We supply warehouse equipment to integrators, who connect it to their own stock software. Their customers count pallets by hand from lift trucks and want an inventory scanning mobile robot to do it.

1. Volume: 150 robots a year.
2. It drives with its centre line 1 m from the pallet labels and reads one rack side per pass, on up to six levels from 0.5 m to 5.5 m.
3. Upper beam heights change by up to 500 mm between aisles. The robot must follow within 15 s, without staff.
4. It stays below 5.2 m at all times.
5. Running speed is at least 0.9 m/s. It crosses floor lips of 5 mm.
6. It runs six hours on a charge at 200 W, then recharges unattended within four hours.
7. People work in the same aisles. It stops within 0.6 m from running speed, has an emergency stop on each side, and its personnel protection meets PL d.
8. A horizontal push of 120 N at 1.3 m height, from any side, must not overturn it.
9. It ships on a 1,200 x 800 mm pallet and passes a door 2.4 m high and 1.2 m wide. Two people may take part of it off for this.
10. Mass is at most 135 kg.
11. One person can roll a dead robot out of the aisle.
12. It works indoors, dry, at 5 to 40 °C.
13. The maker is a sheet-metal and machine shop. It cannot injection-mould anything longer than 300 mm, and cannot bend 4 mm plate over 1 m long tighter than 6 mm inside radius.

## Design

**1. What the brief loads**

I budget 113 kg, 6 kg of it for a steel block on the tail. Without the block the weight is 1,050 N, and I estimate the centre of mass 41 mm behind the drive axle and 675 mm up at its highest. Three cases size the robot: the 120 N push, a hard stop, and a 5 mm lip under small wheels. Strength is rarely the problem. Steadiness of the upper readers is.

**2. Seeing 5.5 m from under 5.2 m**

A level reader at each level would need a pole of 5.5 m, which breaks the overhead limit. Instead, four readers on a pole are tilted at increasing angles. Their tilt axes stand at 2,285, 2,815, 3,315 and 3,895 mm, set to -7, 22, 45 and 63 degrees. At 1 m they aim at about 2.2, 3.2, 4.3 and 5.9 m. Two fixed readers in the tower, at 555 and 1,600 mm, take the lowest levels.

The price is a slanted view: at 63 degrees a label shrinks to 45% of its height. With the pole raised 500 mm, 48 degrees reaches 5.5 m.

Beam heights within a site are set once, so tilt is by hand. Two M6 screws in slots lock each reader anywhere from -25 to 70 degrees.

**3. One sliding pole, not a telescope**

The aisle change is only 500 mm, so the whole pole slides in the tower through 600 mm. A telescope would add joints whose play grows towards the top reader.

- Pole: 65 x 3 mm aluminium tube, I = 281,000 mm⁴. At 2 m/s² braking, with 8 kg of readers and 3.9 kg of tube above the guide, the part above the guide bends about 3 mm. A 40 x 3 tube would bend over four times as far.
- Guidance: a carriage on a size 20 profile rail holds the foot, and an acetal bush guides the pole at the tower's top.
- Drive: a 16 x 5 ball screw at 600 rpm gives 50 mm/s, so 500 mm takes 10 s. Force is 2π x 0.45 N m / 5 mm x 0.9 = 509 N, against about 150 N for 15 kg of moving parts.
- Holding: a ball screw runs back under load, so the motor has a brake.
- Ends: inductive switches mark the stroke, and polyurethane buffers stand 10 mm beyond.

**4. A base that is hard to tip**

A plain round base is the obvious choice. Inside a 522 mm drum, a castor with a 144 mm swivel circle can stand at most 189 mm from the centre. Four of them put the support edge at 134 mm, or 104 mm when the wheels trail inwards. It tips at 1,050 x 104 / 1,300 = 84 N, which fails.

So two 8 mm steel outriggers carry castors at 366 mm and 240 mm to each side, and a fifth castor stands under the nose. The worst tipping edge is now 191 mm from the centre of mass: 1,050 x 191 / 1,300 = 154 N while the robot stands level. The plates weigh about 11 kg each and lie 20 mm above the floor, so they also serve as ballast. On the plate that ties them at the tail sits the steel block, 172 x 150 x 30 mm, against a push from behind.

**5. Springs under the drive wheels only**

The castors are bolted rigidly. If they were sprung, 1 mm of movement over the 415 mm between front and rear castors would swing the top reader about 11 mm. The two 150 mm drive wheels sit in milled rockers instead, with about 10 mm of travel each way.

- Tyre load: a 105 N spring at 183 mm from the pivot gives 105 x 183 / 125 = 154 N at the tyre. The drive's own weight brings it to about 200 N.
- The pivot is ahead of the wheel at axle height, so forward pull adds 75/125 = 0.6 of itself to the tyre load. At friction 0.6 the pair pulls about 375 N.
- A 5 mm lip under 75 mm castors needs 0.575 of their load: about 230 N for the 400 N in front.
- Wheel torque at full grip is 187 N x 0.075 m = 14 N m. The gearmotor gives 8.5 N m rated and 20 N m peak.
- Its 150 rpm output would allow 1.18 m/s. I run it at 127 rpm, 1.0 m/s.
- The wheel turns on its own axle in two 6004 bearings, which keeps tyre loads off the reducer.
- An M8 jack screw in each rocker lifts its braked wheel 8 mm, so a dead robot rolls on its castors.

**6. Stopping among people**

A safety scanner looks out through an 18 mm slot round the base. Pressure edges run round the outriggers below its plane. Stop buttons sit left and right on the tower's back, 1,275 mm up.

The drives ramp down at 1.2 m/s²: 1.0² / 2.4 = 0.42 m. If power fails, the brakes give at most 2 x 8 N m / 0.075 m / 113 kg = 1.9 m/s². The rear castors lift at about 2.6 m/s², so the brakes must stay well below that. The scanner does not see behind, so reversing is to be held to 0.3 m/s. That still takes 0.3² / 2.4 = 38 mm to stop, and the pressure edge is only 6 mm deep. A rear scanner or a deeper edge must be added.

**7. Tower, supply and cables**

The tower's spine is one bent channel of 4 mm 5052 aluminium with the shop's 6 mm inside radius, open at the back, with rail, screw, network switch and lift driver inside. A backing bar with reamed dowel holes sets the lift's alignment, because a bent web is not flat enough.

The 25.6 V, 60 Ah pack holds 1,536 Wh. Six hours at 200 W use 78% of it, and 15 A at the dock returns that in 1,200 / 384 = 3.1 h.

Reader cables enter the pole through the tilt pivots and run down to a coupler under the carriage. From there a hanging loop follows the lift.

The ABS back shell grows against the aluminium: 1,270 mm x 66e-6 x 20 K = 1.7 mm. Its four lower screws therefore stand in slots with 2 mm each way.

**8. Making it at 150 a year**

- Large covers: thermoformed 3 mm ABS with at least 1.5 degrees of draft. The tower shells are hot-bent.
- Reader hoods: 248 mm long and 600 a year, so they are moulded.
- Chassis, outriggers, bridges, spine, brackets: laser-cut, and bent where needed.
- Tail block: sawn from 150 x 30 mm flat bar and drilled.
- Rockers, carriage, bearing blocks, collars: milled 6061.
- Axles, hubs, spacers, bushes: turned.
- Charge panel and battery guides: printed ABS.
- Bought: motors, castors, rail, screw, battery, readers, computer, drivers and safety units.

**9. Assembly and service**

1. Fit forks, posts and battery tray to the chassis.
2. Add outriggers with castors, then the wheel drives with their springs.
3. Tie the outriggers with the tail plate and the nose castor, which carries the scanner.
4. Fit wheel driver, front ring and deck.
5. Build the spine lying down, then stand it on the deck.
6. Add electronics, front shell and cameras. Slide in the battery, close the back ring and bolt the steel block on the tail.
7. Fit nose, windows, drum and cap.
8. Lower the pole's foot into the carriage. Set the finished reader pole on its spigot and plug it in.
9. Close back shell, hatch and pods.

Fuses, plugs and jack screws lie under the rear hatch. The battery needs hatch, pods, back ring and the tail's steel block off, which I accept because the robot charges itself.

**10. Check against the brief**

- Labels from 0.5 to 5.5 m: lines of sight met. Reading at steep angles is to be tested.
- Height change: met, 500 mm in 10 s.
- Under 5.2 m: met, 4.68 m at the buffer with the top reader at its worst tilt.
- Speed: met, 1.0 m/s.
- 5 mm lips: met forwards by calculation. Missed in reverse, where the rockers unload the tyres and the tail's block loads the rear castors: about 175 N against 240 N needed. Stiffer springs would help a push to tip it, so the navigation software must turn the robot on the spot and take every lip forwards. It may reverse only where the floor has none, as it must at the dock. The miss stays open until the buyer confirms such a floor there.
- Six hours: met, 78% of the pack. Recharge: 3.1 h by calculation. The robot's own draw at the dock adds to it and may be 384 - 1,200 / 4 = 84 W at most. The readers' supply alone is budgeted at 115 W, so it must be off there, and this is to be tested.
- Stop within 0.6 m: 0.42 m plus reaction time, which may take 0.18 s at 1.0 m/s. The delays of scanner, controller and drivers are to be added up, then tested.
- Emergency stop on each side: not shown. One button sits left and one right, but both face rearward and stand about 440 mm in from the outriggers' edge. They must move to the tower's sides unless the buyer accepts them on its back.
- PL d: scanner and controller are rated so. Missed behind, until the rear scanner or deeper edge is in. The whole chain is still to be assessed.
- 120 N push: met by calculation for a steady push. Without the block on the tail it would narrowly miss from behind, because the sprung drive wheels help to tip the robot: the rear castors would lift at about 110 N, and it would lean 10 / 150 = 0.067 rad before the rockers stop. The centre of mass would then have moved 45 mm towards the edge, and 1,050 x 146 / 1,300 = 118 N would be enough. 510 mm behind the tipping edge the block adds 59 x 510 / 1,300 = 23 N, so the rear castors stay down to about 133 N. Pushed from the front just after reversing, the robot leans at about 90 N, by 10 / 260 = 0.038 rad until the rockers stop. To tip it from there takes (1,050 x 193 - 59 x 106) / 1,300 = 151 N. A sudden push is harder on it, so no robot may be released until the push is tested from every side at the final mass.
- Pallet: met for base and tower, 1,038 x 744 mm. The reader pole is 1.9 m long and must stand beside the tower; its packing is still to be tested.
- Door: met with the reader pole off and the lift down, 2,125 mm high and 1,038 mm wide.
- Mass: 113 kg budgeted. The parts may add up to about 127 kg, too near 135 kg for an estimate to settle. Every piece's mass is to be summed, then the robot weighed.
- Rolling when dead: met on a level floor with the jack screws. At 3% rolling resistance the push is 1,109 x 0.03 = 33 N. The push over a 5 mm lip is still to be worked out.
- 5 to 40 °C: the back shell's movement fits its slots. The electronics are to be tested warm.
- Weak spot: the pole's spigot has 0.3 mm clearance over 140 mm, which allows 4 mm of lean at the top until its screws draw it to one side.

design.py (build123d, millimetres) builds the pieces and their assembly, and ends with product, the parts list, where each made piece names the folder of its shop programs. Its other words: bodies: what moves as one, the first standing still; joins: how the copies of a body hold; joints: a tree, each at 0 in the pose drawn; stops: copies that meet at the end of a range; couples: gears, screws, belts and cables; rolls: how it runs on the floor; springs: their two ends; order: each copy with the way it comes from, and how far; show: about six seconds of the product at work; along: threaded on before the wire is fixed; yearly: how many are made in a year; spec: the ratings, loads, sizes and flows of such a product; drives: what moves each axis; tools: tool points with their payload; unit: two parts of one bought reducer or screw; harnesses: wires and cables with their ends, holds and runs, cut to length. Part 1 of 4:

FILE: design.py
"""Warehouse inventory scanner: round drive base, outrigger pods, tower, lifting pole and four code readers."""
import math
from collections import defaultdict, namedtuple
from itertools import groupby

from build123d import *


LOW = (Align.CENTER, Align.CENTER, Align.MIN)
HIGH = (Align.CENTER, Align.CENTER, Align.MAX)
UP, DOWN, FRONT, BACK, LEFT, RIGHT = (0, 0, 1), (0, 0, -1), (0, -1, 0), (0, 1, 0), (1, 0, 0), (-1, 0, 0)
SIDES = (1, -1)  # the robot faces -y, so its left is +x
PITCH = {3: 0.5, 4: 0.7, 5: 0.8, 6: 1, 8: 1.25}  # ISO 261 coarse
CORE = {3: 2.5, 4: 3.3, 5: 4.2, 6: 5, 8: 6.8}
CLEAR = {3: 3.4, 4: 4.5, 5: 5.5, 6: 6.6, 8: 9}  # ISO 273 medium
LEAD_IN = 0.5
STRETCH = 0.97  # a rubber bore against its seat
STANDOFF_H = 12


def tan(degrees):
    return math.tan(math.radians(degrees))


def polar(radius, degrees, centre=(0, 0)):
    return centre[0] + radius * math.cos(math.radians(degrees)), centre[1] + radius * math.sin(math.radians(degrees))


def bolt_circle(diameter, count=4, start=45, centre=(0, 0)):
    return [polar(diameter / 2, start + k * 360 / count, centre) for k in range(count)]


def grid(dx, dy, centre=(0, 0)):
    return [(centre[0] + i * dx / 2, centre[1] + j * dy / 2) for i in SIDES for j in SIDES]


def both_sides(spots):
    return [(side * x, y) for side in SIDES for x, y in spots]


def at_z(spots, z):
    return [(x, y, z) for x, y in spots]


def at_y(spots, y):
    return [(x, y, z) for x, z in spots]


def at_x(spots, x):
    return [(x, y, z) for y, z in spots]


# ---- Covers
WALL = 3
DRAFT = 1.5
SEAM = 1
BASE_R = 261
RING_Z, RING_TOP, RING_EDGE = 42, 206, 7
RING_OPEN_R, RING_OPEN_X, RING_SEAM = 243, 200, 130  # it parts behind the wheels, for battery and drives
DRUM_Z, DRUM_RIM, DRUM_TOP, DRUM_EDGE, DRUM_SLOPE, DRUM_LEDGE = 224, 376, 456, 14, 27, 6
DRUM_CREASES = (-150, -120, -60, -30, 10, 50, 130, 170)
DRUM_VENT = 4  # behind the tower, where warm air leaves
DRUM_SEAM, HATCH_SCREW_ANGLES = 40, (16, 60, 120, 164)  # the drum's back is a hatch over fuses, plugs and jack screws
DRUM_SCREW_ANGLES = tuple(angle + 180 for angle in HATCH_SCREW_ANGLES)
POD_Z, POD_TOP, POD_FRONT, POD_EDGE, POD_CORNER, POD_TIP = 28, 165, -210, 7, 18, 8
POD_SIDE_R, POD_SIDE_X, POD_BACK_R, POD_BACK_Y = 430, 84, 535, -63
POD_WELL_R = BASE_R + 3
KNOB_AT, KNOB_D, KNOB_H = (325, 325), 28, 38
POD_SCREWS = [(235, -178), (450, 30), (146, 388)]
TOWER_W, TOWER_FRONT, TOWER_BACK, TOWER_Z, TOWER_TOP = 213, -115, 45, 440, 1958
TOWER_Y, TOWER_D = (TOWER_FRONT + TOWER_BACK) / 2, TOWER_BACK - TOWER_FRONT
SHELL_RETURN, SHELL_EDGE = 10, 6
BACK_SHELL_Z = DRUM_TOP + SEAM
BACK_SHELL_SLIDE = 4  # the shell hangs on its upper screws and grows past the lower ones, which are only snug
NOSE_Z, NOSE_KNEE, NOSE_TOP, NOSE_EDGE = 376, 1140, 1175, 14
NOSE_OUT, NOSE_LEAN, NOSE_W, NOSE_TAPER, NOSE_DRAFT = 116, 4.5, 196, 0.8, 6
CAP_H, CAP_W, CAP_D, CAP_Y, CAP_CORNER, CAP_EDGE = 146, 130, 110, -22, 24, 10
PANEL_Z, PANEL_W, PANEL_H, PANEL_Y = 314, 58, 112, -264
CONTACT_D, CONTACT_H, CONTACT_PITCH = 26, 3, 46
CONTACT_STUD, CONTACT_NECK, CONTACT_FLATS = 28, (14, 3), 10  # the neck's flats lie in the panel
AERIAL_AT, AERIAL_D, AERIAL_H = (-76, 1740), 44, 22
STOP_X, STOP_Z, STOP_HOLE = 78, 1275, 22.5  # IEC 60947-5-1, 22 mm
KEY_Z, KEY_THREAD, KEY_DEEP = 1335, 19, 30  # the key switch stands over the right stop button
BEACON_AT, BEACON_D, BEACON_H = (44, 1700), 50, 40  # on the back shell
Eye = namedtuple("Eye", "z bezel bore barrel dip at")  # the bezel in the nose; the camera's barrel, downward look and (y, z) behind it
DEPTH_EYE, CAMERA_EYE = Eye(1000, 78, 38, 30, 30, (-162, 1014)), Eye(1098, 40, 24, 18, 0, (-162, 1098))
BEZEL_H, BEZEL_LIP, BEZEL_LEDGE = 8, 5, 4
EYE_BODY, EYE_LENS, EYE_PIN, EYE_PIN_EASED = (32, 32, 30), 20, 3, 3.2
EYE_BOLTS, EYE_PINS = [(9, -7), (-9, -23)], [(-9, -7), (9, -23)]  # in a camera's side
EYE_SHEET, EYE_BOLT_Z, EYE_REACH = 3, (990, 1110), 54  # the nose cameras' bracket
REAR_EYE, REAR_EYE_BOLTS = (229, 300), [(36, 192), (36, 210)]

# ---- Chassis and outriggers
OUTRIGGER_T, OUTRIGGER_X, OUTRIGGER_BAY = 8, 80, (-196, 255)  # the two meet before and behind the bay
OUTRIGGER_Z = POD_Z - OUTRIGGER_T
OUTRIGGER_WINDOW, OUTRIGGER_EYE = ((112, -158), (252, 110)), ((355, 95), 140)
OUTRIGGER_BOLTS = [(96, -122), (150, -182), (140, 175), (200, 128)]
TAIL_W, TAIL_GAP, TAIL_BOLTS = 250, 10, grid(190, 140, (0, 360))
TAIL_BLOCK, TAIL_BLOCK_Y, TAIL_BLOCK_SEAT = (172, 150, 30), 364, 9  # it stands between the tail plate's own screws
TAIL_BLOCK_BOLTS = grid(110, 90, (0, TAIL_BLOCK_Y))
EDGE_T, EDGE_LEAD_ANGLE = 6, -68  # safety edge round the outriggers
CHASSIS_R, CHASSIS_T = 250, 6
CHASSIS_TOP = POD_Z + CHASSIS_T
CASTORS, NOSE_CASTOR = [(366, -125, 0), (240, 290, -40)], (0, -182, 0)  # x, y and the turn of its bridge
CASTOR_D, CASTOR_W, CASTOR_H, CASTOR_TRAIL, CASTOR_PLATE, CASTOR_T = 75, 25, 100, 30, (77, 67), 2.5
CASTOR_BOLTS = grid(61.5, 51.5)
CASTOR_ROOM, BRIDGE_T, BRIDGE_W, BRIDGE_L, BRIDGE_BOLT = 144, 4, 74, 216, 96
DECK_Z, DECK_T, DECK_R, DECK_LUG = 256, 10, 246, 30
DECK_TOP = DECK_Z + DECK_T
DECK_POSTS, FRONT_RING_POSTS, BACK_RING_POSTS = both_sides([(125, -70), (172, 140)]), grid(426, 196), both_sides([(166, 174)])
RING_POSTS = FRONT_RING_POSTS + BACK_RING_POSTS
DECK_POST_D, RING_POST_D, POD_POST_D = 25, 12, 16
DECK_WAYS, WAY_D = [(150, -115), (-70, -155), *both_sides([(92, 194)])], 40
ACCESS_D = 14
BATTERY, BATTERY_Y, TRAY_T, TRAY_LIP, STRAP_T, STRAP_W, STRAP_BOLT = (256, 150, 205), 113, 3, 22, 4, 36, 154
BATTERY_PLAY, BATTERY_PLUG_Z, PAD, PAD_RAMP = 0.8, 185, (STRAP_W, 60, 6), (24, 5)
BATTERY_BACK, CLAMP_W, CLAMP_FOOT, CLAMP_BOLT = BATTERY_Y + BATTERY[1] / 2, 160, 36, (50, 22)
LIDAR_Y, LIDAR_Z, LIDAR_W, LIDAR_H, LIDAR_BOLT = -196, 148, 80, 95, 28
LIDAR_STAND, LIDAR_SHEET, LIDAR_FOOT_BOLTS = (132, 46, 80), 3, both_sides([(57, LIDAR_Y - NOSE_CASTOR[1])])  # length, width, inside

# ---- Wheel drives, with axial sizes counted outward from the reducer's face
WHEEL_D, WHEEL_W, RIM_D, RIM_BORE, WHEEL_AT, WEB_T = 150, 42, 126, 112, 39, 18
TYRE_W, RIM_FLANGE, BOND = 40, 132, 0.1
DRIVE_X, AXLE_Z = 148, WHEEL_D / 2
MOTOR_D, MOTOR_L, PILOT_D, PILOT_H, SHAFT_D, SHAFT_L, MOTOR_LEAD = 60, 142, 40, 3, 14, 28, 122
MOTOR_BOLTS, MOTOR_GLAND = bolt_circle(52), (0, MOTOR_D / 2 + 8, -MOTOR_LEAD)
ROCKER_ARM, ROCKER_TAIL, ROCKER_H, ROCKER_T, ROCKER_SWING = 125, 96, 30, 30, 4.7
JACK_Y, JACK_L, JACK_TIP = 87, 70, 6  # run down on the chassis, a jack screw lifts its braked wheel 8 off the floor
BOSS_D, BOSS_H, BOSS_BORE = 70, 54, 36
WHEEL_BEARING, FIXED_BEARING, FREE_BEARING = (20, 42, 12), (12, 32, 10), (10, 26, 8)  # ISO 15: 6004, 7201, 6000
BEARING_AT = BOSS_H - 2 * WHEEL_BEARING[2]
WEB_AT, WHEEL_END = WHEEL_AT + WHEEL_W - WEB_T, WHEEL_AT + WHEEL_W
AXLE_AT, AXLE_COLLAR, AXLE_END = 5, 26, WHEEL_END - 0.5
WHEEL_KEY, WHEEL_KEY_AT, KEY_SEAT, KEY_ROOF = (6, 14), 71.5, 6.5, 12.8  # DIN 6885 A 6 x 6 on a 20 shaft
MOTOR_KEY, MOTOR_KEY_AT = (5, 16), 17  # DIN 6885 A 5 x 5
RETAINER_T = 2
PIVOT_D, PIVOT_BUSH_D, PIVOT_BUSH_L, PIVOT_FLANGE = 12, 16, 12, (22, 2)
FORK_T, FORK_BEND, FORK_GAP, FORK_W, FORK_BOLT = 3, 6, 34.6, 50, 14
FORK_X = DRIVE_X + ROCKER_T / 2
PIN_GROOVE = FORK_GAP + 2 * FORK_T + 0.8
SPRING_Y, SPRING_D, SPRING_WIRE, SPRING_COILS, SPRING_FREE, SPRING_FITTED = 58, 28, 2.5, 10, 125, 80  # 200 N on each tyre
SPRING_Z = AXLE_Z + ROCKER_H / 2
GUIDE_D, GUIDE_HOLE, BUFFER_D, BUFFER_H, BUFFER_GAP = 10, 15.5, 20, 10, 16

# ---- Collars and readers
COLLAR_Z, TILTS, TILT_RANGE = (2285, 2815, 3315, 3895), (-7, 22, 45, 63), (-25, 70)
COLLAR_D, COLLAR_H, BAND_H, COLLAR_SPLIT, COLLAR_BOLT, BAND_SEAT = 90, 70, 32, 1, 38.5, 13
BAND_Z = (COLLAR_H - BAND_H) / 2
SADDLE_BACK, LOCK_R = 42, 33
SLEEVE_D, SLEEVE_BORE, SLEEVE_SEAT, SLEEVE_END, SLEEVE_PLAY = 22, 16, 25, 4.5, 0.25
ARM_T, ARM_W, ARM_DISC = 4, 64, 112
HOOD_L, HOOD_W, HOOD_H, HOOD_CORNER, HOOD_KNEE, HOOD_INSET = 248, 148, 94, 36, 24, 22
HOOD_X, HOOD_Y = 152, 110  # its back from the tilt axis, its middle behind the pole
READER, READER_LENS, READER_BOLTS, READER_PLUG_X = (119, 78, 50), (36, 23), grid(36, 32), 51
HOOD_BOLTS = grid(96, 56)
HEAT_PLATE_D = 60
LENS_X, LENS_D, LENS_H, LENS_LAMPS = 72, 50, 13, bolt_circle(32, 6, 0)
LIGHT_BOARD, LIGHT_Z, LIGHT_BOLTS, LIGHT_HOLE = (200, 112), WALL + READER[2] + STANDOFF_H, grid(102, 62), 44
PANE_INSET, PANE_T, PANE_STANDOFF = 2, 2, 25

# ---- Tower frame and mast lift
SPINE_W, SPINE_T, SPINE_BEND, SPINE_FRONT, SPINE_BACK = 206, 4, 6, -104, 38
WEB_Y, FLANGE_X = SPINE_FRONT + SPINE_T, SPINE_W / 2 - SPINE_T  # inner faces
FRAME_FRONT, FRAME_BACK, FRAME_X = WEB_Y + 6, TOWER_BACK - WALL, FLANGE_X - 0.15  # the screws draw the flanges in
FOOT_T, FOOT_H = 6, 100
FOOT_BOLTS, FOOT_SIDE_BOLTS = both_sides([(62, -70), (62, 15)]), grid(90, 40, (-28, 330))
TIE_Z, TIE_T, TIE_FRONT, TIE_BOLT_Y, SHELL_BOLT_X = (500, 1215, 1770), 12, 14, 26, 62
TOP_PLATE_Z, TOP_PLATE_T, TOP_BOLT_Y = 1935, 15, (-55, -5)
TOP_PLATE_TOP, TOP_BOLT_Z = TOP_PLATE_Z + TOP_PLATE_T, TOP_PLATE_Z + TOP_PLATE_T / 2
CAP_BOLTS, CAP_POST_D = grid(96, 72, (0, CAP_Y)), 12
GUIDE_BUSH_D, GUIDE_BUSH_L, GUIDE_FLANGE = 75, 44, (98, 6)
POLE_D, POLE_WALL, POLE_Y, POLE_Z, POLE_TOP = 65, 3, -15, 850, 3945
POLE_BORE, GUIDE_BOLTS = POLE_D - 2 * POLE_WALL, bolt_circle(87, 3, 90)
POLE_JOINT, SPIGOT_D, SPIGOT_BORE, SPIGOT_ENDS = 2085, POLE_BORE - 0.3, 48, (-100, 140)  # the readers' part lifts off for doors and shipping
SPIGOT_BOLTS = [(angle, z) for angle in (45, 135) for z in (35, 120)]
LIFT_STROKE = (-100, 500)
LIFT_OVERRUN, LIFT_BUFFER = 10, (18, 28, 10)
LIFT_RANGE = (LIFT_STROKE[0] - LIFT_OVERRUN, LIFT_STROKE[1] + LIFT_OVERRUN)
RAIL_Z, RAIL_L, RAIL_W, RAIL_H, RAIL_PITCH, RAIL_SINK, RUNNER_H = 700, 760, 20, 17.5, 60, 8.5, 30
RAIL_BOLT_Z = [RAIL_Z + 20 + k * RAIL_PITCH for k in range(13)]
RUNNER_BOLTS = grid(32, 36)
BAR_W, BAR_T, BAR_Z, BAR_TOP, BAR_PADS = 34, 8, 450, 1950, ((595, 745), (1405, 1500))
DOWEL = (4, 16)  # ISO 2338
FRONT_SHELL_BOLT_Z = (480, 810, 1155)
NOSE_POST_D, NOSE_POST_X, NOSE_POST_Z = 20, (28, 42), (652, 945)  # a driver passes beside the pole
SCREW_AT, SCREW_Z, SCREW_D, SCREW_LEAD, SCREW_L, JOURNAL_L, SCREW_END = (60, -50), 700, 16, 5, 750, 36, (10, 15)
NUT_D, NUT_L, NUT_FLANGE, NUT_BOLTS = 28, 40, (48, 40, 10), bolt_circle(38)
CIRCLIP_GROOVE = (9.6, 1.1)
BLOCK_BACK = WEB_Y - SCREW_AT[1]
BLOCK_W, BLOCK_FOOT, BLOCK_H, MOTOR_PLATE_H = 50, (74, 14), 25, 12
BLOCK_BOLT, BLOCK_DOWEL, LID_BOLTS = 30, 18, bolt_circle(41)
LIFT_MOTOR_Z, COUPLING = 616, (32, 40)
LOW_BUFFER_Z, HIGH_BUFFER_Z = POLE_Z + LIFT_RANGE[0] - NUT_FLANGE[2] - LIFT_BUFFER[2], POLE_Z + COLLAR_H + LIFT_RANGE[1]
FREE_BLOCK_Z = HIGH_BUFFER_Z + LIFT_BUFFER[2]
LIMIT_X, LIMIT_SIZE, LIMIT_BOLT = -38, (16, 28, 28), 9
CARRIAGE_FRONT, CARRIAGE_END = WEB_Y + RUNNER_H - POLE_Y, 84
HANGER_T, HANGER_W, HANGER_BOLTS, HANGER_DROP = 2, 70, [(-28, -45), (28, -45)], 180
TONGUE_W, TONGUE_ROOT = 36, (105, 130)  # the hanger's narrow end lets a driver pass to the thrust block
COUPLER, COUPLER_DROP, COUPLER_PITCH = (66, 36, 18), 73, 16
LOOP_D, LOOP_TOP = 12, (-36, 1090)
CLIP_W, CLIP_T, CLIP_TAB, CLIP_REACH = 14, 1.5, 4.6, 15

# ---- Electrics
BOARD_T, POWER_BOARD, POWER_BOARD_AT, POWER_BOLTS = 1.6, (170, 100), (-5, 108), grid(158, 88) + [(0, 44), (0, -44)]
FUSE_PEG = (45, -0.5)  # of the wheels' fuse holder
Case = namedtuple("Case", "size bolts flange", defaults=[3])
COMPUTER, COMPUTER_AT = Case((94, 140, 60), grid(60, 152)), (-182, 0)
WHEEL_DRIVER, WHEEL_DRIVER_AT = Case((130, 70, 35), grid(142, 50)), (0, -72)
LIFT_DRIVER, LIFT_DRIVER_AT = Case((100, 64, 32), grid(112, 44)), (-25, 330)
SAFETY, SAFETY_AT = Case((90, 120, 45), grid(60, 132)), (180, -5)
TOWER_READER, TOWER_READERS, TOWER_LENS = Case((30, 60, 40), [(0, 36), (0, -36)], 6.5), [(13, 555), (13, 1600)], 24  # for the two lowest rack levels
SWITCH, SWITCH_AT = Case((52, 135, 80), grid(30, 147)), (-66, 1645)
FAN_AT, FAN_W, FAN_H, GUARD_T, FAN_BOLTS = (75, -185), 60, 25, 2, grid(50, 50)
MOUNT_W, MOUNT_H = 20, 6
VOLTS, AMPS, FAN_AMPS = 25.6, {"VDRIVE": 14, "VLIFT": 2, "VPC": 2, "VNET": 4.5, "VAUX": 1}, 0.1
POWER_PINS = {"J1": ["GND", "VBAT"], "J2": ["GND", "VDRIVE"], "J3": ["VLIFT", "GND"], "J4": ["VPC", "CANH", "GND", "CANL"], "J5": ["VNET", "GND"],
              "J6": ["VAUX", "CANH", "GND", "CANL"], "J7": ["WAKE", "ENABLE", "CANH", "CANL"], "J8": ["VAUX", "GND"], "J9": ["WAKE", "ENABLE"]}
LIGHT_PINS = ["VLIGHT", "GND", "STROBE"]

# Sockets of the bought units: kind, middle of the mouth, way out, way of the row of pins
Port = namedtuple("Port", "kind at out row", defaults=[LEFT])
MOUTH = {"SB50": (36, 16.5, 15), "XT60": (16, 8.7, 8), "XT90": (21.5, 10.5, 10), "Mini-Fit 2x1": (6, 10, 9), "Mini-Fit 2x6": (27, 10, 9),
         "Mini-Fit 2x8": (35.4, 10, 9), **{f"Micro-Fit 2x{n}": (3 * n + 1.4, 7.4, 6) for n in range(2, 6)}, "RJ45": (14, 13.5, 13),
         "USB-A": (13, 6, 12), "USB-C": (9, 3.5, 6.5), "SMA": (6.5, 6.5, 4), "JST PH 3": (8.3, 5, 4.5), "JST XH 4": (12.8, 6.2, 5)}
SWITCH_PORTS = ("reader 1", "reader 2", "reader 3", "reader 4", "spare", "tower 1", "net", "tower 2")  # they face the back shell, beside the pole
EYE_PORT = {"usb": Port("USB-C", (-EYE_BODY[0] / 2, 0, -20), RIGHT, BACK)}
PORTS = {
    "Battery": {name: Port(kind, (x, BATTERY[1] / 2, BATTERY_PLUG_Z), BACK)  # above the back ring, within reach when the hatch is off
                for name, kind, x in (("main", "SB50", 15), ("charge", "XT60", -35), ("signal", "JST XH 4", -70))},
    "Wheel driver": {"feed": Port("XT90", (50, 12, 35), UP), "control": Port("Micro-Fit 2x3", (54, -22, 35), UP),
                     "left": Port("Mini-Fit 2x8", (22, -26, 35), UP), "right": Port("Mini-Fit 2x8", (-22, -26, 35), UP)},
    "Lift driver": {"feed": Port("Mini-Fit 2x1", (36, 12, 32), UP), "control": Port("Micro-Fit 2x3", (36, -14, 32), UP),
                    "motor": Port("Mini-Fit 2x6", (-2, -32, 20), FRONT), "limits": Port("Micro-Fit 2x3", (-40, -32, 12), FRONT)},
    "Safety controller": {name: Port(f"Micro-Fit 2x{n}", (-25, y, SAFETY.size[2]), UP)
                          for name, n, y in (("guards", 4, -46), ("wheels", 3, -23), ("lift", 3, 0), ("feed", 2, 23), ("panel", 5, 46))},
    "Computer": {"lidar": Port("RJ45", (26, -70, 22), FRONT), "depth": Port("USB-A", (4, -70, 46), FRONT),
                 "camera": Port("USB-A", (-18, -70, 46), FRONT), "feed": Port("Micro-Fit 2x2", (-28, 70, 20), BACK),
                 "net": Port("RJ45", (0, 70, 42), BACK), "radio": Port("SMA", (36, 70, 46), BACK), "rear": Port("USB-A", (36, 70, 22), BACK)},
    "Network switch": {**{name: Port("RJ45", at, UP) for name, at in zip(SWITCH_PORTS, at_z(grid(16, 18, (0, 18)) + grid(16, 18, (0, -22)), SWITCH.size[2]))},
                       "feed": Port("Mini-Fit 2x1", (14, 55, SWITCH.size[2]), UP)},
    "Mast coupler": {f"{name} {k + 1}": Port("RJ45", ((k - 1.5) * COUPLER_PITCH, out[1] * COUPLER[1] / 2, COUPLER[2] / 2), out)
                     for name, out in (("pole", FRONT), ("loop", BACK)) for k in range(4)},
    "Depth sensor": EYE_PORT,
    "Front camera": EYE_PORT,
    "Tower reader": {"net": Port("RJ45", (0, -TOWER_READER.size[1] / 2, 24), FRONT)},
    "Code reader": {"light": Port("JST PH 3", (20, READER[1] / 2, 30), BACK)},
}


# ================================================================ features that many pieces share
Drilling = namedtuple("Drilling", "at way d depth fit blind head head_depth")
Section = namedtuple("Section", "plane line t r")  # bent sheet: its middle line, thickness and inside radius


def holes(spots, way, d, depth, fit="clear", blind=False, head=0, head_depth=0):
    """Like holes, "clear", "tap" or "ream"; head is a counterbore, or without a depth a countersink."""
    return [Drilling(at, way, d, depth, fit, blind, head, head_depth) for at in spots]


def drilled_size(hole):
    """Diameter and depth that the drill leaves: under a blind thread it goes three pitches further."""
    if hole.fit == "tap":
        return CORE[hole.d], hole.depth + 3 * PITCH[hole.d] * hole.blind
    return hole.d, hole.depth


def cutters(table, above=2):
    """The room that each hole takes."""
    rooms = []
    for hole in table:
        core, depth = drilled_size(hole)
        r, mouth = hole.d / 2, (hole.head or hole.d) / 2
        outline = [(0, -above), (mouth, -above)]
        if hole.head:
            outline += [(mouth, hole.head_depth), (r, hole.head_depth or mouth - r)]
        if not hole.blind:
            outline += [(r, hole.depth + 0.5), (0, hole.depth + 0.5)]
        else:
            outline += [(r, hole.depth), (core / 2, hole.depth)] * (hole.fit == "tap") + [(core / 2, depth), (0, depth + 0.3 * core)]
        with BuildPart() as room:
            with BuildSketch(Plane.XZ):
                Polygon(*outline, align=None)
            revolve(axis=Axis.Z)
        rooms.append(facing(hole.at, hole.way) * room.part)
    return rooms


def facing(at, way, across=None):
    """A place whose z points that way."""
    return Plane(at, x_dir=across, z_dir=way).location


def folded(section):
    """The end view of a sheet with square bends."""
    line = [Vector(p) for p in section.line]
    normals = [Vector(a.Y - b.Y, b.X - a.X).normalized() for a, b in zip(line, line[1:])]
    mitres = [normals[0], *(a + b for a, b in zip(normals, normals[1:])), normals[-1]]
    faces = {side: [p + m * (side * section.t / 2) for p, m in zip(line, mitres)] for side in SIDES}
    with BuildSketch() as end:
        Polygon(*faces[-1], *reversed(faces[1]), align=None)
        for k, (a, b) in enumerate(zip(normals, normals[1:]), 1):
            for side in SIDES:
                inside = side * a.cross(b).Z > 0
                fillet(end.vertices().sort_by_distance(faces[side][k])[0], section.r + section.t * (not inside))
    return section.plane * end.sketch


def turned(profile):
    """A piece of revolution about z, from its (diameter, z) corners."""
    with BuildPart() as piece:
        with BuildSketch(Plane.XZ):
            Polygon(*[(d / 2, z) for d, z in profile], align=None)
        revolve(axis=Axis.Z)
    return piece.part


def rims(part, diameter, z):
    """The round edges of that diameter at that height."""
    return [e for e in part.edges().filter_by(GeomType.CIRCLE) if abs(2 * e.radius - diameter) < 0.01 and abs(e.arc_center.Z - z) < 0.01]


# ================================================================ covers
def pod_oval(inset):
    """Both pods from above: an oval that is cut straight at the front."""
    side, front = POD_SIDE_R - inset, POD_FRONT + inset
    corner = (POD_SIDE_X + math.sqrt(side**2 - front**2), front)
    blend = polar(side, math.degrees(math.atan2(-POD_BACK_Y, POD_SIDE_X)), (POD_SIDE_X, 0))
    with BuildSketch() as plan:
        with BuildLine():
            RadiusArc(corner, blend, -side)
            RadiusArc(blend, (-blend[0], blend[1]), inset - POD_BACK_R)
            RadiusArc((-blend[0], blend[1]), (-corner[0], front), -side)
            Line((-corner[0], front), corner)
        make_face()
        fillet(plan.vertices().group_by(Axis.Y)[0], POD_CORNER - inset)
    return plan.sketch


def pod_body(inset, beyond=0):
    """The solid under the left pod's skin; it runs on past the seam at the back."""
    with BuildPart() as body:
        for z in (POD_Z - beyond, POD_TOP - inset):
            lean = inset + (z - POD_Z) * tan(DRAFT)
            with BuildSketch(Plane.XY.offset(z)) as plan:
                add(pod_oval(lean))
                Circle(POD_WELL_R + lean, mode=Mode.SUBTRACT)
                with Locations((lean - 30, 0)):
                    Rectangle(2 * POD_BACK_R, 2 * POD_BACK_R, align=(Align.MAX, Align.CENTER), mode=Mode.SUBTRACT)
                fillet(plan.vertices().group_by(Axis.Y)[0].sort_by(Axis.X)[0], POD_TIP - inset)
        loft(ruled=True)
        top = body.edges().group_by(Axis.Z, tol_digits=2)[-1]
        fillet(top.sort_by(Axis.X)[1:], POD_EDGE - inset)
    return body.part


def pod_holes(side):
    return holes([(side * x, y, POD_TOP) for x, y in [*POD_SCREWS, KNOB_AT]], DOWN, CLEAR[6], WALL)


def make_left_pod():
    with BuildPart() as pod:
        add(pod_body(0))
        add(pod_body(WALL, 1), mode=Mode.SUBTRACT)
        split(bisect_by=Plane.XY.offset(POD_Z + SEAM / 2))
        split(bisect_by=Plane.YZ.offset(SEAM / 2))  # the pods meet behind the base
        add(cutters(pod_holes(1)), mode=Mode.SUBTRACT)
    return pod.part


def make_right_pod():
    with BuildPart() as pod:
        add(make_left_pod())
        mirror(about=Plane.YZ, mode=Mode.REPLACE)
    return pod.part


def ring_body(inset, beyond=0):
    foot, top = BASE_R - inset + beyond * tan(DRAFT), RING_TOP - inset
    with BuildPart() as body:
        with Locations((0, 0, RING_Z - beyond)):
            Cone(foot, BASE_R - inset - (top - RING_Z) * tan(DRAFT), top - RING_Z + beyond, align=LOW)
        fillet(body.edges().sort_by(Axis.Z)[-1], RING_EDGE - inset)
    return body.part


def ring_opening():
    with BuildSketch() as opening:
        Circle(RING_OPEN_R)
        Rectangle(2 * RING_OPEN_X, 2 * BASE_R, mode=Mode.INTERSECT)
        for x, y in BACK_RING_POSTS:  # lugs
            with Locations((x, y)):
                Rectangle(32, 24, rotation=math.degrees(math.atan2(y, x)), mode=Mode.SUBTRACT)
        fillet(opening.vertices(), 6)
    return opening.sketch


FRONT_RING_HOLES, BACK_RING_HOLES = (holes(at_z(posts, RING_TOP), DOWN, CLEAR[6], WALL) for posts in (FRONT_RING_POSTS, BACK_RING_POSTS))


def make_ring_half(way, table):
    with BuildPart() as ring:
        add(ring_body(0))
        add(ring_body(WALL, 1), mode=Mode.SUBTRACT)
        extrude(ring_opening(), amount=RING_TOP + 1, mode=Mode.SUBTRACT)
        split(bisect_by=Plane((0, RING_SEAM, 0), z_dir=way).offset(SEAM / 2))
        add(cutters(table), mode=Mode.SUBTRACT)
    return ring.part


def drum_radius(z):
    return BASE_R - (z - DRUM_Z) * tan(DRAFT)


def drum_body(inset, beyond=0):
    """A drum with a rounded rim, whose shoulder rises to the tower's foot."""
    centre, edge = (drum_radius(DRUM_RIM) - DRUM_EDGE, DRUM_RIM), DRUM_EDGE - inset
    start, end = polar(edge, DRAFT, centre), polar(edge, 90 - DRUM_SLOPE, centre)
    grow, foot = DRUM_LEDGE - 0.3 * inset, DRUM_Z - beyond
    with BuildPart() as body:
        with BuildSketch(Plane.XY.offset(DRUM_TOP - inset)):
            with Locations((0, TOWER_Y)):
                RectangleRounded(TOWER_W + 2 * grow, TOWER_D + 2 * grow, SHELL_EDGE + DRUM_LEDGE + inset / 3)
        with BuildSketch(Plane.XY.offset(end[1])):
            with BuildLine():
                for a, b in zip(DRUM_CREASES, [*DRUM_CREASES[1:], DRUM_CREASES[0] + 360]):
                    CenterArc((0, 0), end[0], a, b - a)
            make_face()
        loft(ruled=True)
        with BuildSketch(Plane.XZ):
            with BuildLine():
                Polyline(end, (0, end[1]), (0, foot), (drum_radius(foot) - inset, foot), start)
                RadiusArc(start, end, -edge)
            make_face()
        revolve(axis=Axis.Z)
    return body.part


def nose_front(z):
    return TOWER_FRONT - NOSE_OUT + (z - NOSE_Z) * tan(NOSE_LEAN)


def nose_half_width(y, z):
    return NOSE_W / 2 - (z - NOSE_Z) * tan(NOSE_TAPER) - (TOWER_FRONT - y) * tan(NOSE_DRAFT)


def drum_opening():
    """The way for the tower and the nose through the drum's shoulder."""
    low = DRUM_RIM + DRUM_EDGE / 2
    front = nose_front(low) - SEAM
    root, tip = nose_half_width(TOWER_FRONT, low) + SEAM, nose_half_width(front, low) + SEAM
    with BuildSketch() as opening:
        Polygon((-tip, front), (tip, front), (root, TOWER_FRONT), (-root, TOWER_FRONT), align=None)
        fillet(opening.vertices().group_by(Axis.Y)[0], NOSE_EDGE + SEAM)
        with Locations((0, TOWER_Y + DRUM_VENT / 2)):
            RectangleRounded(TOWER_W + 2 * SEAM, TOWER_D + 2 * SEAM + DRUM_VENT, SHELL_EDGE + SEAM)
    return opening.sketch


DRUM_SCREW_Z = DECK_Z + DECK_T / 2
CONTACT_Z = [PANEL_Z + side * CONTACT_PITCH / 2 for side in SIDES]


def drum_screw_holes(angles):
    return [hole for a in angles for hole in holes([(*polar(drum_radius(DRUM_SCREW_Z), a), DRUM_SCREW_Z)], (*polar(-1, a), 0), CLEAR[4], WALL)]


DRUM_HOLES = holes([(0, -drum_radius(z), z) for z in CONTACT_Z], BACK, CLEAR[6], WALL) + drum_screw_holes(DRUM_SCREW_ANGLES)
HATCH_HOLES = holes([(0, drum_radius(REAR_EYE[1]), REAR_EYE[1])], FRONT, EYE_LENS + 4, WALL + 1) + drum_screw_holes(HATCH_SCREW_ANGLES)


def make_drum_half(way, table):
    """Each half is drawn off the tower level, forward or backward."""
    with BuildPart() as drum:
        add(drum_body(0))
        add(drum_body(WALL, 1), mode=Mode.SUBTRACT)
        extrude(drum_opening(), amount=DRUM_TOP + 1, mode=Mode.SUBTRACT)
        split(bisect_by=Plane((0, DRUM_SEAM, 0), z_dir=way).offset(SEAM / 2))
        add(cutters(table), mode=Mode.SUBTRACT)
    return drum.part


SHELL_LEG, SHELL_TOP = (TOWER_W - WALL) / 2, TOWER_TOP - SEAM / 2
SHELL_SECTION = Section(Plane.XY.offset(SHELL_TOP), [(-SHELL_LEG, SHELL_RETURN), (-SHELL_LEG, WALL / 2), (SHELL_LEG, WALL / 2), (SHELL_LEG, SHELL_RETURN)],
                        WALL, SHELL_EDGE - WALL)
NOSE_POSTS = both_sides(list(zip(NOSE_POST_X, NOSE_POST_Z)))
EYE_BRACKET_Z, EYE_BRACKET_H = sum(EYE_BOLT_Z) / 2, EYE_BOLT_Z[1] - EYE_BOLT_Z[0] + 20
BACK_SHELL_BOLTS = both_sides([(SHELL_BOLT_X, z) for z in (*TIE_Z, TOP_BOLT_Z)])
BACK_SHELL_SLOTS = both_sides([(SHELL_BOLT_X, z) for z in TIE_Z[:-1]])


def make_front_shell():
    with BuildPart() as shell:
        extrude(folded(SHELL_SECTION), amount=SHELL_TOP - TOWER_Z, dir=DOWN)
        with BuildSketch(Plane.XZ):  # under the nose
            with Locations(*[(0, z) for z in FRONT_SHELL_BOLT_Z]):
                Circle(CLEAR[4] / 2)
            with Locations(*NOSE_POSTS):
                Circle((NOSE_POST_D + SEAM) / 2)
            with Locations((0, EYE_BRACKET_Z)):
                RectangleRounded(EYE_BODY[0] + 2 * (EYE_SHEET + SEAM), EYE_BRACKET_H + 2 * SEAM, 2)
        extrude(amount=-WALL, mode=Mode.SUBTRACT)
    return shell.part


def make_back_shell():  # it ends above the drum, so that it comes off for service
    with BuildPart() as shell:
        extrude(folded(SHELL_SECTION), amount=SHELL_TOP - BACK_SHELL_Z, dir=DOWN)
        with BuildSketch(Plane.XZ):
            with Locations(*[at for at in BACK_SHELL_BOLTS if at not in BACK_SHELL_SLOTS]):
                Circle(CLEAR[4] / 2)
            with Locations(*BACK_SHELL_SLOTS):
                SlotCenterToCenter(BACK_SHELL_SLIDE, CLEAR[4], rotation=90)
            with Locations(*both_sides([(STOP_X, STOP_Z)]), (-BEACON_AT[0], BEACON_AT[1])):
                Circle(STOP_HOLE / 2)
            with Locations(*both_sides([(STOP_X, KEY_Z)])):
                Circle(KEY_THREAD / 2 + 0.2)
        extrude(amount=-WALL, mode=Mode.SUBTRACT)
    return shell.part


WINDOW_Z = (TOWER_Z + TOWER_TOP) / 2


def make_right_window():
    with BuildPart() as window:
        with BuildSketch():
            RectangleRounded(TOWER_D - 2 * SHELL_RETURN - SEAM, TOWER_TOP - TOWER_Z - SEAM, 2)
        extrude(amount=WALL)
    return window.part


def make_left_window():
    with BuildPart() as window:
        add(make_right_window())
        with Locations((AERIAL_AT[0] - TOWER_Y, AERIAL_AT[1] - WINDOW_Z)):
            Hole(6.5)
        with Locations(*[(y - TOWER_Y, z - WINDOW_Z) for y, z in TOWER_READERS]):
            Hole(TOWER_LENS / 2 + SEAM)
    return window.part


def nose_body(inset, beyond=0):
    """The leaning nose on the tower's front, with its sloping roof."""
    back, foot, far = TOWER_FRONT + beyond, NOSE_Z - beyond, TOWER_FRONT - 2 * NOSE_OUT
    roof = (NOSE_TOP - NOSE_KNEE) / (TOWER_FRONT - nose_front(NOSE_KNEE))
    drop = inset * math.hypot(1, roof)
    knee = NOSE_KNEE - drop + inset * roof
    with BuildPart() as body:
        for z in (foot, NOSE_TOP + 100):
            root, tip = nose_half_width(back, z) - inset, nose_half_width(far, z) - inset
            with BuildSketch(Plane.XY.offset(z)):
                Polygon((-tip, far), (tip, far), (root, back), (-root, back), align=None)
        loft(ruled=True)
        with BuildSketch(Plane.YZ):
            Polygon((nose_front(foot) + inset, foot), (back, foot), (back, NOSE_TOP - drop + beyond * roof), (nose_front(knee) + inset, knee), align=None)
        extrude(amount=NOSE_W, both=True, mode=Mode.INTERSECT)
        fillet([e for e in body.edges() if e.center().Y < back - 1 and e.center().Z > foot + 1], NOSE_EDGE - inset)
    return body.part


NOSE_OUTWARD = (0, *polar(1, 180 - NOSE_LEAN))
NOSE_HOLES = [hole for eye in (DEPTH_EYE, CAMERA_EYE) for hole in holes([(0, nose_front(eye.z), eye.z)], BACK, eye.bezel - 2 * BEZEL_LIP + 1, 2 * WALL)]


def make_nose():
    with BuildPart() as nose:
        add(nose_body(0))
        add(nose_body(WALL, 1), mode=Mode.SUBTRACT)
        split(bisect_by=Plane.XZ.offset(SEAM / 2 - TOWER_FRONT))
        add(cutters(NOSE_HOLES, above=2 * WALL), mode=Mode.SUBTRACT)
    return nose.part


COVER_POST_HOLES = holes([(0, 0, 0)], UP, 3.3, 14, blind=True)  # for an ST4.2 screw


def nose_post_length(z):
    return SPINE_FRONT - nose_front(z) - WALL / math.cos(math.radians(NOSE_LEAN))


def make_nose_post(z):  # bonded into the nose
    with BuildPart() as post:
        Cylinder(NOSE_POST_D / 2, nose_post_length(z) + 5, align=LOW)
        split(bisect_by=Plane((0, 0, nose_post_length(z)), z_dir=(0, tan(NOSE_LEAN), 1)), keep=Keep.BOTTOM)
        add(cutters(COVER_POST_HOLES), mode=Mode.SUBTRACT)
    return post.part


def bezel_profile(eye):
    """A dished ring with a spigot for the nose's wall: outside, then inside, each from the face back."""
    spigot = eye.bezel - 2 * BEZEL_LIP
    return ([(eye.bezel - 6, BEZEL_H), (eye.bezel, BEZEL_H - 4), (eye.bezel, 0), (spigot, 0), (spigot, -WALL)],
            [(spigot, BEZEL_H), (eye.bore, BEZEL_LEDGE), (eye.bore, -WALL)])


def make_bezel(eye):
    outside, inside = bezel_profile(eye)
    return turned(outside + inside[::-1])


def eye_holes(spot):
    """In a bracket: a camera's two screws, a close hole for the pin that places it and an eased one for the pin that aims it."""
    return [hole for spots, d, fit in ((EYE_BOLTS, CLEAR[3], "clear"), (EYE_PINS[:1], EYE_PIN, "ream"), (EYE_PINS[1:], EYE_PIN_EASED, "ream"))
            for hole in holes([tuple((spot * Pos(at)).position) for at in at_x(spots, EYE_BODY[0] / 2 + EYE_SHEET)], RIGHT, d, EYE_SHEET, fit)]


NOSE_EYES = [facing((0, *eye.at), (0, *polar(1, 180 + eye.dip)), LEFT) for eye in (DEPTH_EYE, CAMERA_EYE)]
TAIL_EYE = facing((0, *REAR_EYE), BACK, LEFT)
EYE_LEG, BAR_FRONT = (EYE_BODY[0] + EYE_SHEET) / 2, SPINE_FRONT - BAR_T
EYE_SECTION = Section(Plane.XY.offset(EYE_BRACKET_Z), [(-BAR_W / 2, BAR_FRONT - EYE_SHEET / 2), (EYE_LEG, BAR_FRONT - EYE_SHEET / 2),
                                                       (EYE_LEG, BAR_FRONT - EYE_REACH)], EYE_SHEET, 4)
REAR_EYE_SECTION = Section(Plane.XZ.offset(1 - REAR_EYE[0]), [(EYE_LEG, REAR_EYE[1] + EYE_BODY[1] / 2), (EYE_LEG, DECK_TOP + EYE_SHEET / 2),
                                                              (REAR_EYE_BOLTS[0][0] + 9, DECK_TOP + EYE_SHEET / 2)], EYE_SHEET, 4)
EYE_BRACKET_HOLES, REAR_BRACKET_HOLES = [hole for spot in NOSE_EYES for hole in eye_holes(spot)], eye_holes(TAIL_EYE)


def make_camera_bracket():  # on the backing bar, so that the nose's plastic has no part in the cameras' aim
    with BuildPart() as bracket:
        extrude(folded(EYE_SECTION), amount=EYE_BRACKET_H / 2, both=True)
        fillet(bracket.edges().filter_by(Axis.X).group_by(Axis.Y)[0] + bracket.edges().filter_by(Axis.Y).group_by(Axis.X)[0], 4)
        with Locations(*[facing((0, BAR_FRONT, z), BACK) for z in EYE_BOLT_Z]):
            Hole(CLEAR[4] / 2, EYE_SHEET)
        add(cutters(EYE_BRACKET_HOLES), mode=Mode.SUBTRACT)
    return bracket.part


def make_rear_bracket():
    with BuildPart() as bracket:
        extrude(folded(REAR_EYE_SECTION), amount=44, dir=FRONT)
        fillet(bracket.edges().filter_by(Axis.X).group_by(Axis.Z)[-1] + bracket.edges().filter_by(Axis.Z).group_by(Axis.X)[-1], 4)
        with Locations(*at_z(REAR_EYE_BOLTS, DECK_TOP + EYE_SHEET)):
            Hole(CLEAR[4] / 2, EYE_SHEET)
        add(cutters(REAR_BRACKET_HOLES), mode=Mode.SUBTRACT)
    return bracket.part


def cap_body(inset, beyond=0):
    rim, neck = (TOWER_Y, TOWER_W, TOWER_D, SHELL_EDGE), (CAP_Y, CAP_W, CAP_D, CAP_CORNER)
    with BuildPart() as body:
        for z in (-beyond, CAP_H - inset):
            y, w, d, r = (low + (high - low) * z / CAP_H for low, high in zip(rim, neck))
            with BuildSketch(Plane.XY.offset(z)):
                with Locations((0, y)):
                    RectangleRounded(w - 2 * inset, d - 2 * inset, r - inset)
        loft(ruled=True)
        fillet(body.edges().group_by(Axis.Z, tol_digits=2)[-1], CAP_EDGE - inset)
    return body.part


def cap_opening():
    with BuildSketch() as opening:
        with Locations((0, POLE_Y)):
            Circle(POLE_D / 2 + 2 * SEAM)
    return opening.sketch


def make_tower_cap():
    with BuildPart() as cap:
        add(cap_body(0))
        add(cap_body(WALL, 1), mode=Mode.SUBTRACT)
        extrude(cap_opening(), amount=CAP_H, mode=Mode.SUBTRACT)
    return cap.part


CAP_POST_L = TOWER_TOP + CAP_H - WALL - TOP_PLATE_TOP


def make_cap_post():  # bonded into the cap
    with BuildPart() as post:
        Cylinder(CAP_POST_D / 2, CAP_POST_L, align=LOW)
        add(cutters(COVER_POST_HOLES), mode=Mode.SUBTRACT)
    return post.part


def make_charge_panel():
    """It lies on the drum; its origin is on the drum's axis."""
    with BuildPart() as panel:
        with BuildSketch(Plane.XZ.offset(-PANEL_Y)):
            RectangleRounded(PANEL_W, PANEL_H, 5)
        extrude(amount=-12)
        Cone(drum_radius(PANEL_Z - PANEL_H), drum_radius(PANEL_Z + PANEL_H), 2 * PANEL_H, mode=Mode.SUBTRACT)
        with BuildSketch(Plane.XZ.offset(-PANEL_Y)):  # the flats hold the contacts against the spanner
            with Locations(*[(0, z - PANEL_Z) for z in CONTACT_Z]):
                Circle(CONTACT_NECK[0] / 2 + 0.3)
            Rectangle(CONTACT_FLATS + 0.6, PANEL_H, mode=Mode.INTERSECT)
        extrude(amount=-12, mode=Mode.SUBTRACT)
    return panel.part


CONTACT_PROFILE = [(4.6, -CONTACT_STUD), (6, 0.7 - CONTACT_STUD), (6, -CONTACT_NECK[1]), (CONTACT_NECK[0], -CONTACT_NECK[1]), (CONTACT_NECK[0], 0),
                   (CONTACT_D, 0), (CONTACT_D, CONTACT_H - 1), (CONTACT_D - 2, CONTACT_H)]


def make_charge_contact():
    with BuildPart() as contact:
        add(turned([(0, -CONTACT_STUD), *CONTACT_PROFILE, (0, CONTACT_H)]))
        with PolarLocations(CONTACT_FLATS / 2, 2):
            Box(CONTACT_D, CONTACT_D, CONTACT_NECK[1], align=(Align.MIN, Align.CENTER, Align.MAX), mode=Mode.SUBTRACT)
    return contact.part


# ================================================================ chassis and outriggers
def moved(spots, to, turn=0):
    return [tuple(Vector(x, y).rotate(Axis.Z, turn) + Vector(to))[:2] for x, y in spots]


FORK_BOLTS = both_sides([(FORK_X, side * FORK_BOLT - ROCKER_ARM) for side in SIDES])
STRAP_BOLTS, CLAMP_BOLTS = both_sides([(STRAP_BOLT, BATTERY_Y)]), both_sides([(CLAMP_BOLT[0], BATTERY_BACK + CLAMP_BOLT[1])])
SPRING_POSTS = both_sides([(FORK_X, SPRING_Y)])
CHASSIS_HOLES = (holes(at_z(FORK_BOLTS + STRAP_BOLTS + CLAMP_BOLTS, CHASSIS_T), DOWN, 6, CHASSIS_T, "tap")
                 + holes(at_z(moved(WHEEL_DRIVER.bolts, WHEEL_DRIVER_AT), CHASSIS_T), DOWN, 4, CHASSIS_T, "tap")
                 + holes(at_z(RING_POSTS, CHASSIS_T), DOWN, CLEAR[5], CHASSIS_T))


def make_chassis():
    with BuildPart() as chassis:
        with BuildSketch() as plan:
            Circle(CHASSIS_R)
            with PolarLocations(DRIVE_X + WHEEL_AT - 4, 2):  # wheels
                Rectangle(WHEEL_D, WHEEL_D, align=(Align.MIN, Align.CENTER), mode=Mode.SUBTRACT)
            with PolarLocations(DRIVE_X - 4, 2):  # bearing bosses
                Rectangle(BOSS_D, BOSS_D - 10, align=(Align.MIN, Align.CENTER), mode=Mode.SUBTRACT)
            with Locations(NOSE_CASTOR[:2]):  # the nose castor and its bridge
                Circle(CASTOR_ROOM / 2, mode=Mode.SUBTRACT)
                with Locations((0, BRIDGE_W / 2 + 3)):
                    Rectangle(BRIDGE_L + 6, CASTOR_ROOM, align=(Align.CENTER, Align.MAX), mode=Mode.SUBTRACT)
            fillet(plan.vertices(), 4)
            with Locations(*DECK_POSTS, *both_sides(OUTRIGGER_BOLTS)):
                Circle(CLEAR[8] / 2, mode=Mode.SUBTRACT)
            with Locations(*SPRING_POSTS):
                Circle(CLEAR[6] / 2, mode=Mode.SUBTRACT)
        extrude(amount=CHASSIS_T)
        add(cutters(CHASSIS_HOLES), mode=Mode.SUBTRACT)
    return chassis.part


def bridge_bolts(x, y, turn):
    return moved(both_sides([(BRIDGE_BOLT, 0)]), (x, y), turn)


BRIDGE_BOLTS = [spot for castor in (*CASTORS, NOSE_CASTOR) for spot in bridge_bolts(*castor) if spot[0] > 0]
OUTRIGGER_HOLES = (holes(at_z(OUTRIGGER_BOLTS + BRIDGE_BOLTS, OUTRIGGER_T), DOWN, 8, OUTRIGGER_T, "tap")
                   + holes(at_z([*POD_SCREWS, KNOB_AT], OUTRIGGER_T), DOWN, CLEAR[5], OUTRIGGER_T)
                   + holes(at_z(TAIL_BOLTS[:2], OUTRIGGER_T), DOWN, CLEAR[6], OUTRIGGER_T))
TAIL_HOLES = holes(at_z(TAIL_BOLTS + TAIL_BLOCK_BOLTS, OUTRIGGER_T), DOWN, 6, OUTRIGGER_T, "tap")
TAIL_BLOCK_HOLES = holes(at_z(TAIL_BLOCK_BOLTS, TAIL_BLOCK[2]), DOWN, CLEAR[6], TAIL_BLOCK[2], head=11, head_depth=TAIL_BLOCK[2] - TAIL_BLOCK_SEAT)


def footprint(inset):
    """The left half of pods and ring together."""
    with BuildSketch() as plan:
        add(pod_oval(inset))
        Circle(BASE_R - inset)
        split(bisect_by=Plane.YZ.offset(SEAM / 2))
        fillet(plan.vertices().sort_by(Axis.Y)[1:3].sort_by(Axis.X)[0], 20 + inset)
    return plan.sketch


def make_outrigger():
    """Frame and ballast in one; turned over, it serves the other side."""
    (x0, y0), (x1, y1) = OUTRIGGER_WINDOW
    with BuildPart() as outrigger:
        with BuildSketch():
            add(footprint(1))
            with Locations((0, OUTRIGGER_BAY[0])):
                RectangleRounded(2 * OUTRIGGER_X, OUTRIGGER_BAY[1] - OUTRIGGER_BAY[0], 8, align=(Align.CENTER, Align.MIN), mode=Mode.SUBTRACT)
            with Locations((x0, y0)):
                RectangleRounded(x1 - x0, y1 - y0, 10, align=Align.MIN, mode=Mode.SUBTRACT)
            with Locations(OUTRIGGER_EYE[0]):
                Circle(OUTRIGGER_EYE[1] / 2, mode=Mode.SUBTRACT)
            with Locations(*[castor[:2] for castor in (*CASTORS, NOSE_CASTOR)]):
                Circle(CASTOR_ROOM / 2, mode=Mode.SUBTRACT)
            with Locations(DECK_POSTS[1], STRAP_BOLTS[0], BACK_RING_POSTS[0]):  # room for the chassis' screws
                Circle(9, mode=Mode.SUBTRACT)
            with Locations(polar(BASE_R, EDGE_LEAD_ANGLE)):  # way for the safety edge's lead
                SlotOverall(44, 10, rotation=EDGE_LEAD_ANGLE, mode=Mode.SUBTRACT)
        extrude(amount=OUTRIGGER_T)
        add(cutters(OUTRIGGER_HOLES), mode=Mode.SUBTRACT)
    return outrigger.part


def make_tail_plate():
    """It ties the outriggers together, weighs their tail down, and carries the pack level on its way into the tray."""
    with BuildPart() as plate:
        with BuildSketch() as plan:
            add(pod_oval(TAIL_GAP))
            Rectangle(TAIL_W, POD_BACK_R, align=(Align.CENTER, Align.MIN), mode=Mode.INTERSECT)
            Circle(POD_WELL_R + TAIL_GAP, mode=Mode.SUBTRACT)
            fillet(plan.vertices(), 8)
        extrude(amount=OUTRIGGER_T)
        add(cutters(TAIL_HOLES), mode=Mode.SUBTRACT)
    return plate.part


def make_tail_block():
    """Its 6 kg hold the rear castors down against a push from behind."""
    with BuildPart() as block:
        with Locations((0, TAIL_BLOCK_Y, 0)):
            Box(*TAIL_BLOCK, align=LOW)
        chamfer(block.edges().group_by(Axis.Z)[-1], 1)
        add(cutters(TAIL_BLOCK_HOLES), mode=Mode.SUBTRACT)
    return block.part


def hat(length, inside, height, t, r):
    leg = (inside + t) / 2
    return Section(Plane.XZ, [(-length / 2, t / 2), (-leg, t / 2), (-leg, height + t / 2), (leg, height + t / 2), (leg, t / 2), (length / 2, t / 2)], t, r)


BRIDGE_SECTION = hat(BRIDGE_L, CASTOR_ROOM, CASTOR_H - POD_Z, BRIDGE_T, 4)


def make_castor_bridge():
    with BuildPart() as bridge:
        extrude(folded(BRIDGE_SECTION), amount=BRIDGE_W / 2, both=True)
        ends = bridge.edges().filter_by(Axis.Z).group_by(Axis.X)
        fillet(ends[0] + ends[-1], 10)
        with Locations(*CASTOR_BOLTS, *both_sides([(BRIDGE_BOLT, 0)])):
            Hole(CLEAR[8] / 2)
        with Locations(*LIDAR_FOOT_BOLTS):  # used on the nose castor's
            Hole(CLEAR[4] / 2)
    return bridge.part


Post = namedtuple("Post", "d length thread")
DECK_POST = Post(DECK_POST_D, DECK_Z - CHASSIS_TOP, 8)
RING_POST = Post(RING_POST_D, RING_TOP - WALL - CHASSIS_TOP, 5)
POD_POST = Post(POD_POST_D, POD_TOP - WALL - POD_Z, 5)

def post_holes(post):
    return [hole for z, way in ((0, UP), (post.length, DOWN)) for hole in holes([(0, 0, z)], way, post.thread, 2 * post.thread + 2, "tap", True)]


def make_post(size):
    with BuildPart() as post:
        Cylinder(size.d / 2, size.length, align=LOW)
        add(cutters(post_holes(size)), mode=Mode.SUBTRACT)
    return post.part


DECK_LUG_R = round(drum_radius(DECK_TOP) - WALL - 0.1, 1)
DECK_HOLES = (holes(at_z(FOOT_BOLTS, DECK_T), DOWN, 8, DECK_T, "tap")
              + holes(at_z(moved(COMPUTER.bolts, COMPUTER_AT) + moved(SAFETY.bolts, SAFETY_AT) + moved(FAN_BOLTS, FAN_AT) + REAR_EYE_BOLTS, DECK_T),
                      DOWN, 4, DECK_T, "tap")
              + holes(at_z(moved(POWER_BOLTS, POWER_BOARD_AT), DECK_T), DOWN, 3, DECK_T, "tap")
              + [hole for a in HATCH_SCREW_ANGLES + DRUM_SCREW_ANGLES
                 for hole in holes([(*polar(DECK_LUG_R, a), DECK_T / 2)], (*polar(-1, a), 0), 4, 10, "tap", True)])


def make_deck():
    with BuildPart() as deck:
        with BuildSketch():
            for angle in HATCH_SCREW_ANGLES:
                Rectangle(2 * BASE_R, DECK_LUG, rotation=angle)
            Circle(DECK_LUG_R, mode=Mode.INTERSECT)
            Circle(DECK_R)
            with Locations(*DECK_POSTS):
                Circle(CLEAR[8] / 2, mode=Mode.SUBTRACT)
            with Locations(*DECK_WAYS):
                Circle(WAY_D / 2, mode=Mode.SUBTRACT)
            with Locations(*both_sides([(FORK_X, JACK_Y)])):  # a key reaches the jack screws
                Circle(ACCESS_D / 2, mode=Mode.SUBTRACT)
            for x, y in RING_POSTS:  # and the rings' screws
                with Locations(Location((x, y), math.degrees(math.atan2(y, x)))), Locations((ACCESS_D, 0)):
                    SlotCenterToCenter(2 * ACCESS_D, ACCESS_D, mode=Mode.SUBTRACT)
            with Locations(FAN_AT), PolarLocations(21, 6):  # finger-safe air inlet
                SlotOverall(15, 9, mode=Mode.SUBTRACT)
        extrude(amount=DECK_T)
        add(cutters(DECK_HOLES), mode=Mode.SUBTRACT)
    return deck.part


TRAY_HALF = (BATTERY[1] + TRAY_T) / 2
TRAY_SECTION = Section(Plane.YZ, [(-TRAY_HALF, TRAY_LIP), (-TRAY_HALF, TRAY_T / 2), (BASE_R - BATTERY_Y, TRAY_T / 2)], TRAY_T, 3)
STRAP_SIDE, STRAP_ROOF = BATTERY[0] / 2 + BATTERY_PLAY + PAD[2], BATTERY[2] + BATTERY_PLAY + PAD[2]
STRAP_SECTION = hat(2 * STRAP_BOLT + 22, 2 * STRAP_SIDE, STRAP_ROOF, STRAP_T, 4)
CLAMP_SECTION = Section(Plane.YZ, [(STRAP_T / 2, TRAY_LIP), (STRAP_T / 2, STRAP_T / 2), (CLAMP_FOOT, STRAP_T / 2)], STRAP_T, 4)


def make_battery_tray():
    with BuildPart() as tray:
        extrude(folded(TRAY_SECTION), amount=BATTERY[0] / 2, both=True)
        with Locations((0, -BATTERY_Y)):  # its floor runs back to the ring
            Cylinder(BASE_R - 1, TRAY_LIP, align=LOW, mode=Mode.INTERSECT)
        with BuildSketch():  # tabs under the strap's feet
            RectangleRounded(2 * STRAP_BOLT + 22, STRAP_W, 5)
        extrude(amount=TRAY_T)
        with Locations(*moved(STRAP_BOLTS + CLAMP_BOLTS, (0, -BATTERY_Y))):
            Hole(CLEAR[6] / 2)
    return tray.part


def make_battery_strap():
    with BuildPart() as strap:
        extrude(folded(STRAP_SECTION), amount=STRAP_W / 2, both=True)
        ends = strap.edges().filter_by(Axis.Z).group_by(Axis.X)
        fillet(ends[0] + ends[-1], 5)
        with GridLocations(2 * STRAP_BOLT, 0, 2, 1):
            Hole(CLEAR[6] / 2)
    return strap.part


def make_battery_guide():
    """Three of these line the strap; their ramps lead the pack in."""
    (length, width, t), (run, rise) = PAD, PAD_RAMP
    with BuildPart() as guide:
        with BuildSketch(Plane.XZ):
            Polygon((0, 0), (length, 0), (length, t - rise), (length - run, t), (0, t), align=(Align.CENTER, Align.MIN))
        extrude(amount=width / 2, both=True)
    return guide.part


def make_battery_clamp():
    """Set in its slots, it holds the pack against the tray's lip."""
    with BuildPart() as clamp:
        extrude(folded(CLAMP_SECTION), amount=CLAMP_W / 2, both=True)
        fillet(clamp.edges().filter_by(Axis.Z).group_by(Axis.Y)[-1] + clamp.edges().filter_by(Axis.Y).group_by(Axis.Z)[-1], 5)
        with BuildSketch():
            with Locations(*both_sides([CLAMP_BOLT])):
                SlotCenterToCenter(4, CLEAR[6], rotation=90)
        extrude(amount=STRAP_T, mode=Mode.SUBTRACT)
    return clamp.part


BRIDGE_TOP = CASTOR_H + BRIDGE_T
LIDAR_SECTION = hat(LIDAR_STAND[0], LIDAR_STAND[2], LIDAR_Z - LIDAR_SHEET - BRIDGE_TOP, LIDAR_SHEET, 3)


def make_lidar_bracket():
    with BuildPart() as bracket:
        extrude(folded(LIDAR_SECTION), amount=LIDAR_STAND[1] / 2, both=True)
        ends = bracket.edges().filter_by(Axis.Z).group_by(Axis.X)
        fillet(ends[0] + ends[-1], 5)
        with Locations(*both_sides([(LIDAR_BOLT, 0), (LIDAR_FOOT_BOLTS[0][0], 0)])):
            Hole(CLEAR[4] / 2)
    return bracket.part


# ================================================================ wheel drives
def rocker_outline():
    with BuildSketch() as outline:
        with Locations((-ROCKER_ARM, 0)):
            Circle(ROCKER_H / 2)
            Rectangle(ROCKER_ARM + ROCKER_TAIL, ROCKER_H, align=(Align.MIN, Align.CENTER))
        fillet(outline.vertices().group_by(Axis.X)[-1], 3)
        Circle(BOSS_D / 2)
        fillet(outline.vertices().filter_by_position(Axis.X, -BOSS_D / 2, BOSS_D / 2), 10)
    return outline.sketch


ROCKER_HOLES = holes(at_z(MOTOR_BOLTS, BOSS_H), DOWN, CLEAR[5], BOSS_H) + holes([(-ROCKER_ARM, 0, ROCKER_T)], DOWN, PIVOT_BUSH_D, ROCKER_T, "ream")
ROCKER_CROSS_HOLES = (holes([(SPRING_Y, ROCKER_H / 2, ROCKER_T / 2)], FRONT, GUIDE_HOLE, ROCKER_H)
                      + holes([(JACK_Y, ROCKER_H / 2, ROCKER_T / 2)], FRONT, 8, ROCKER_H, "tap"))
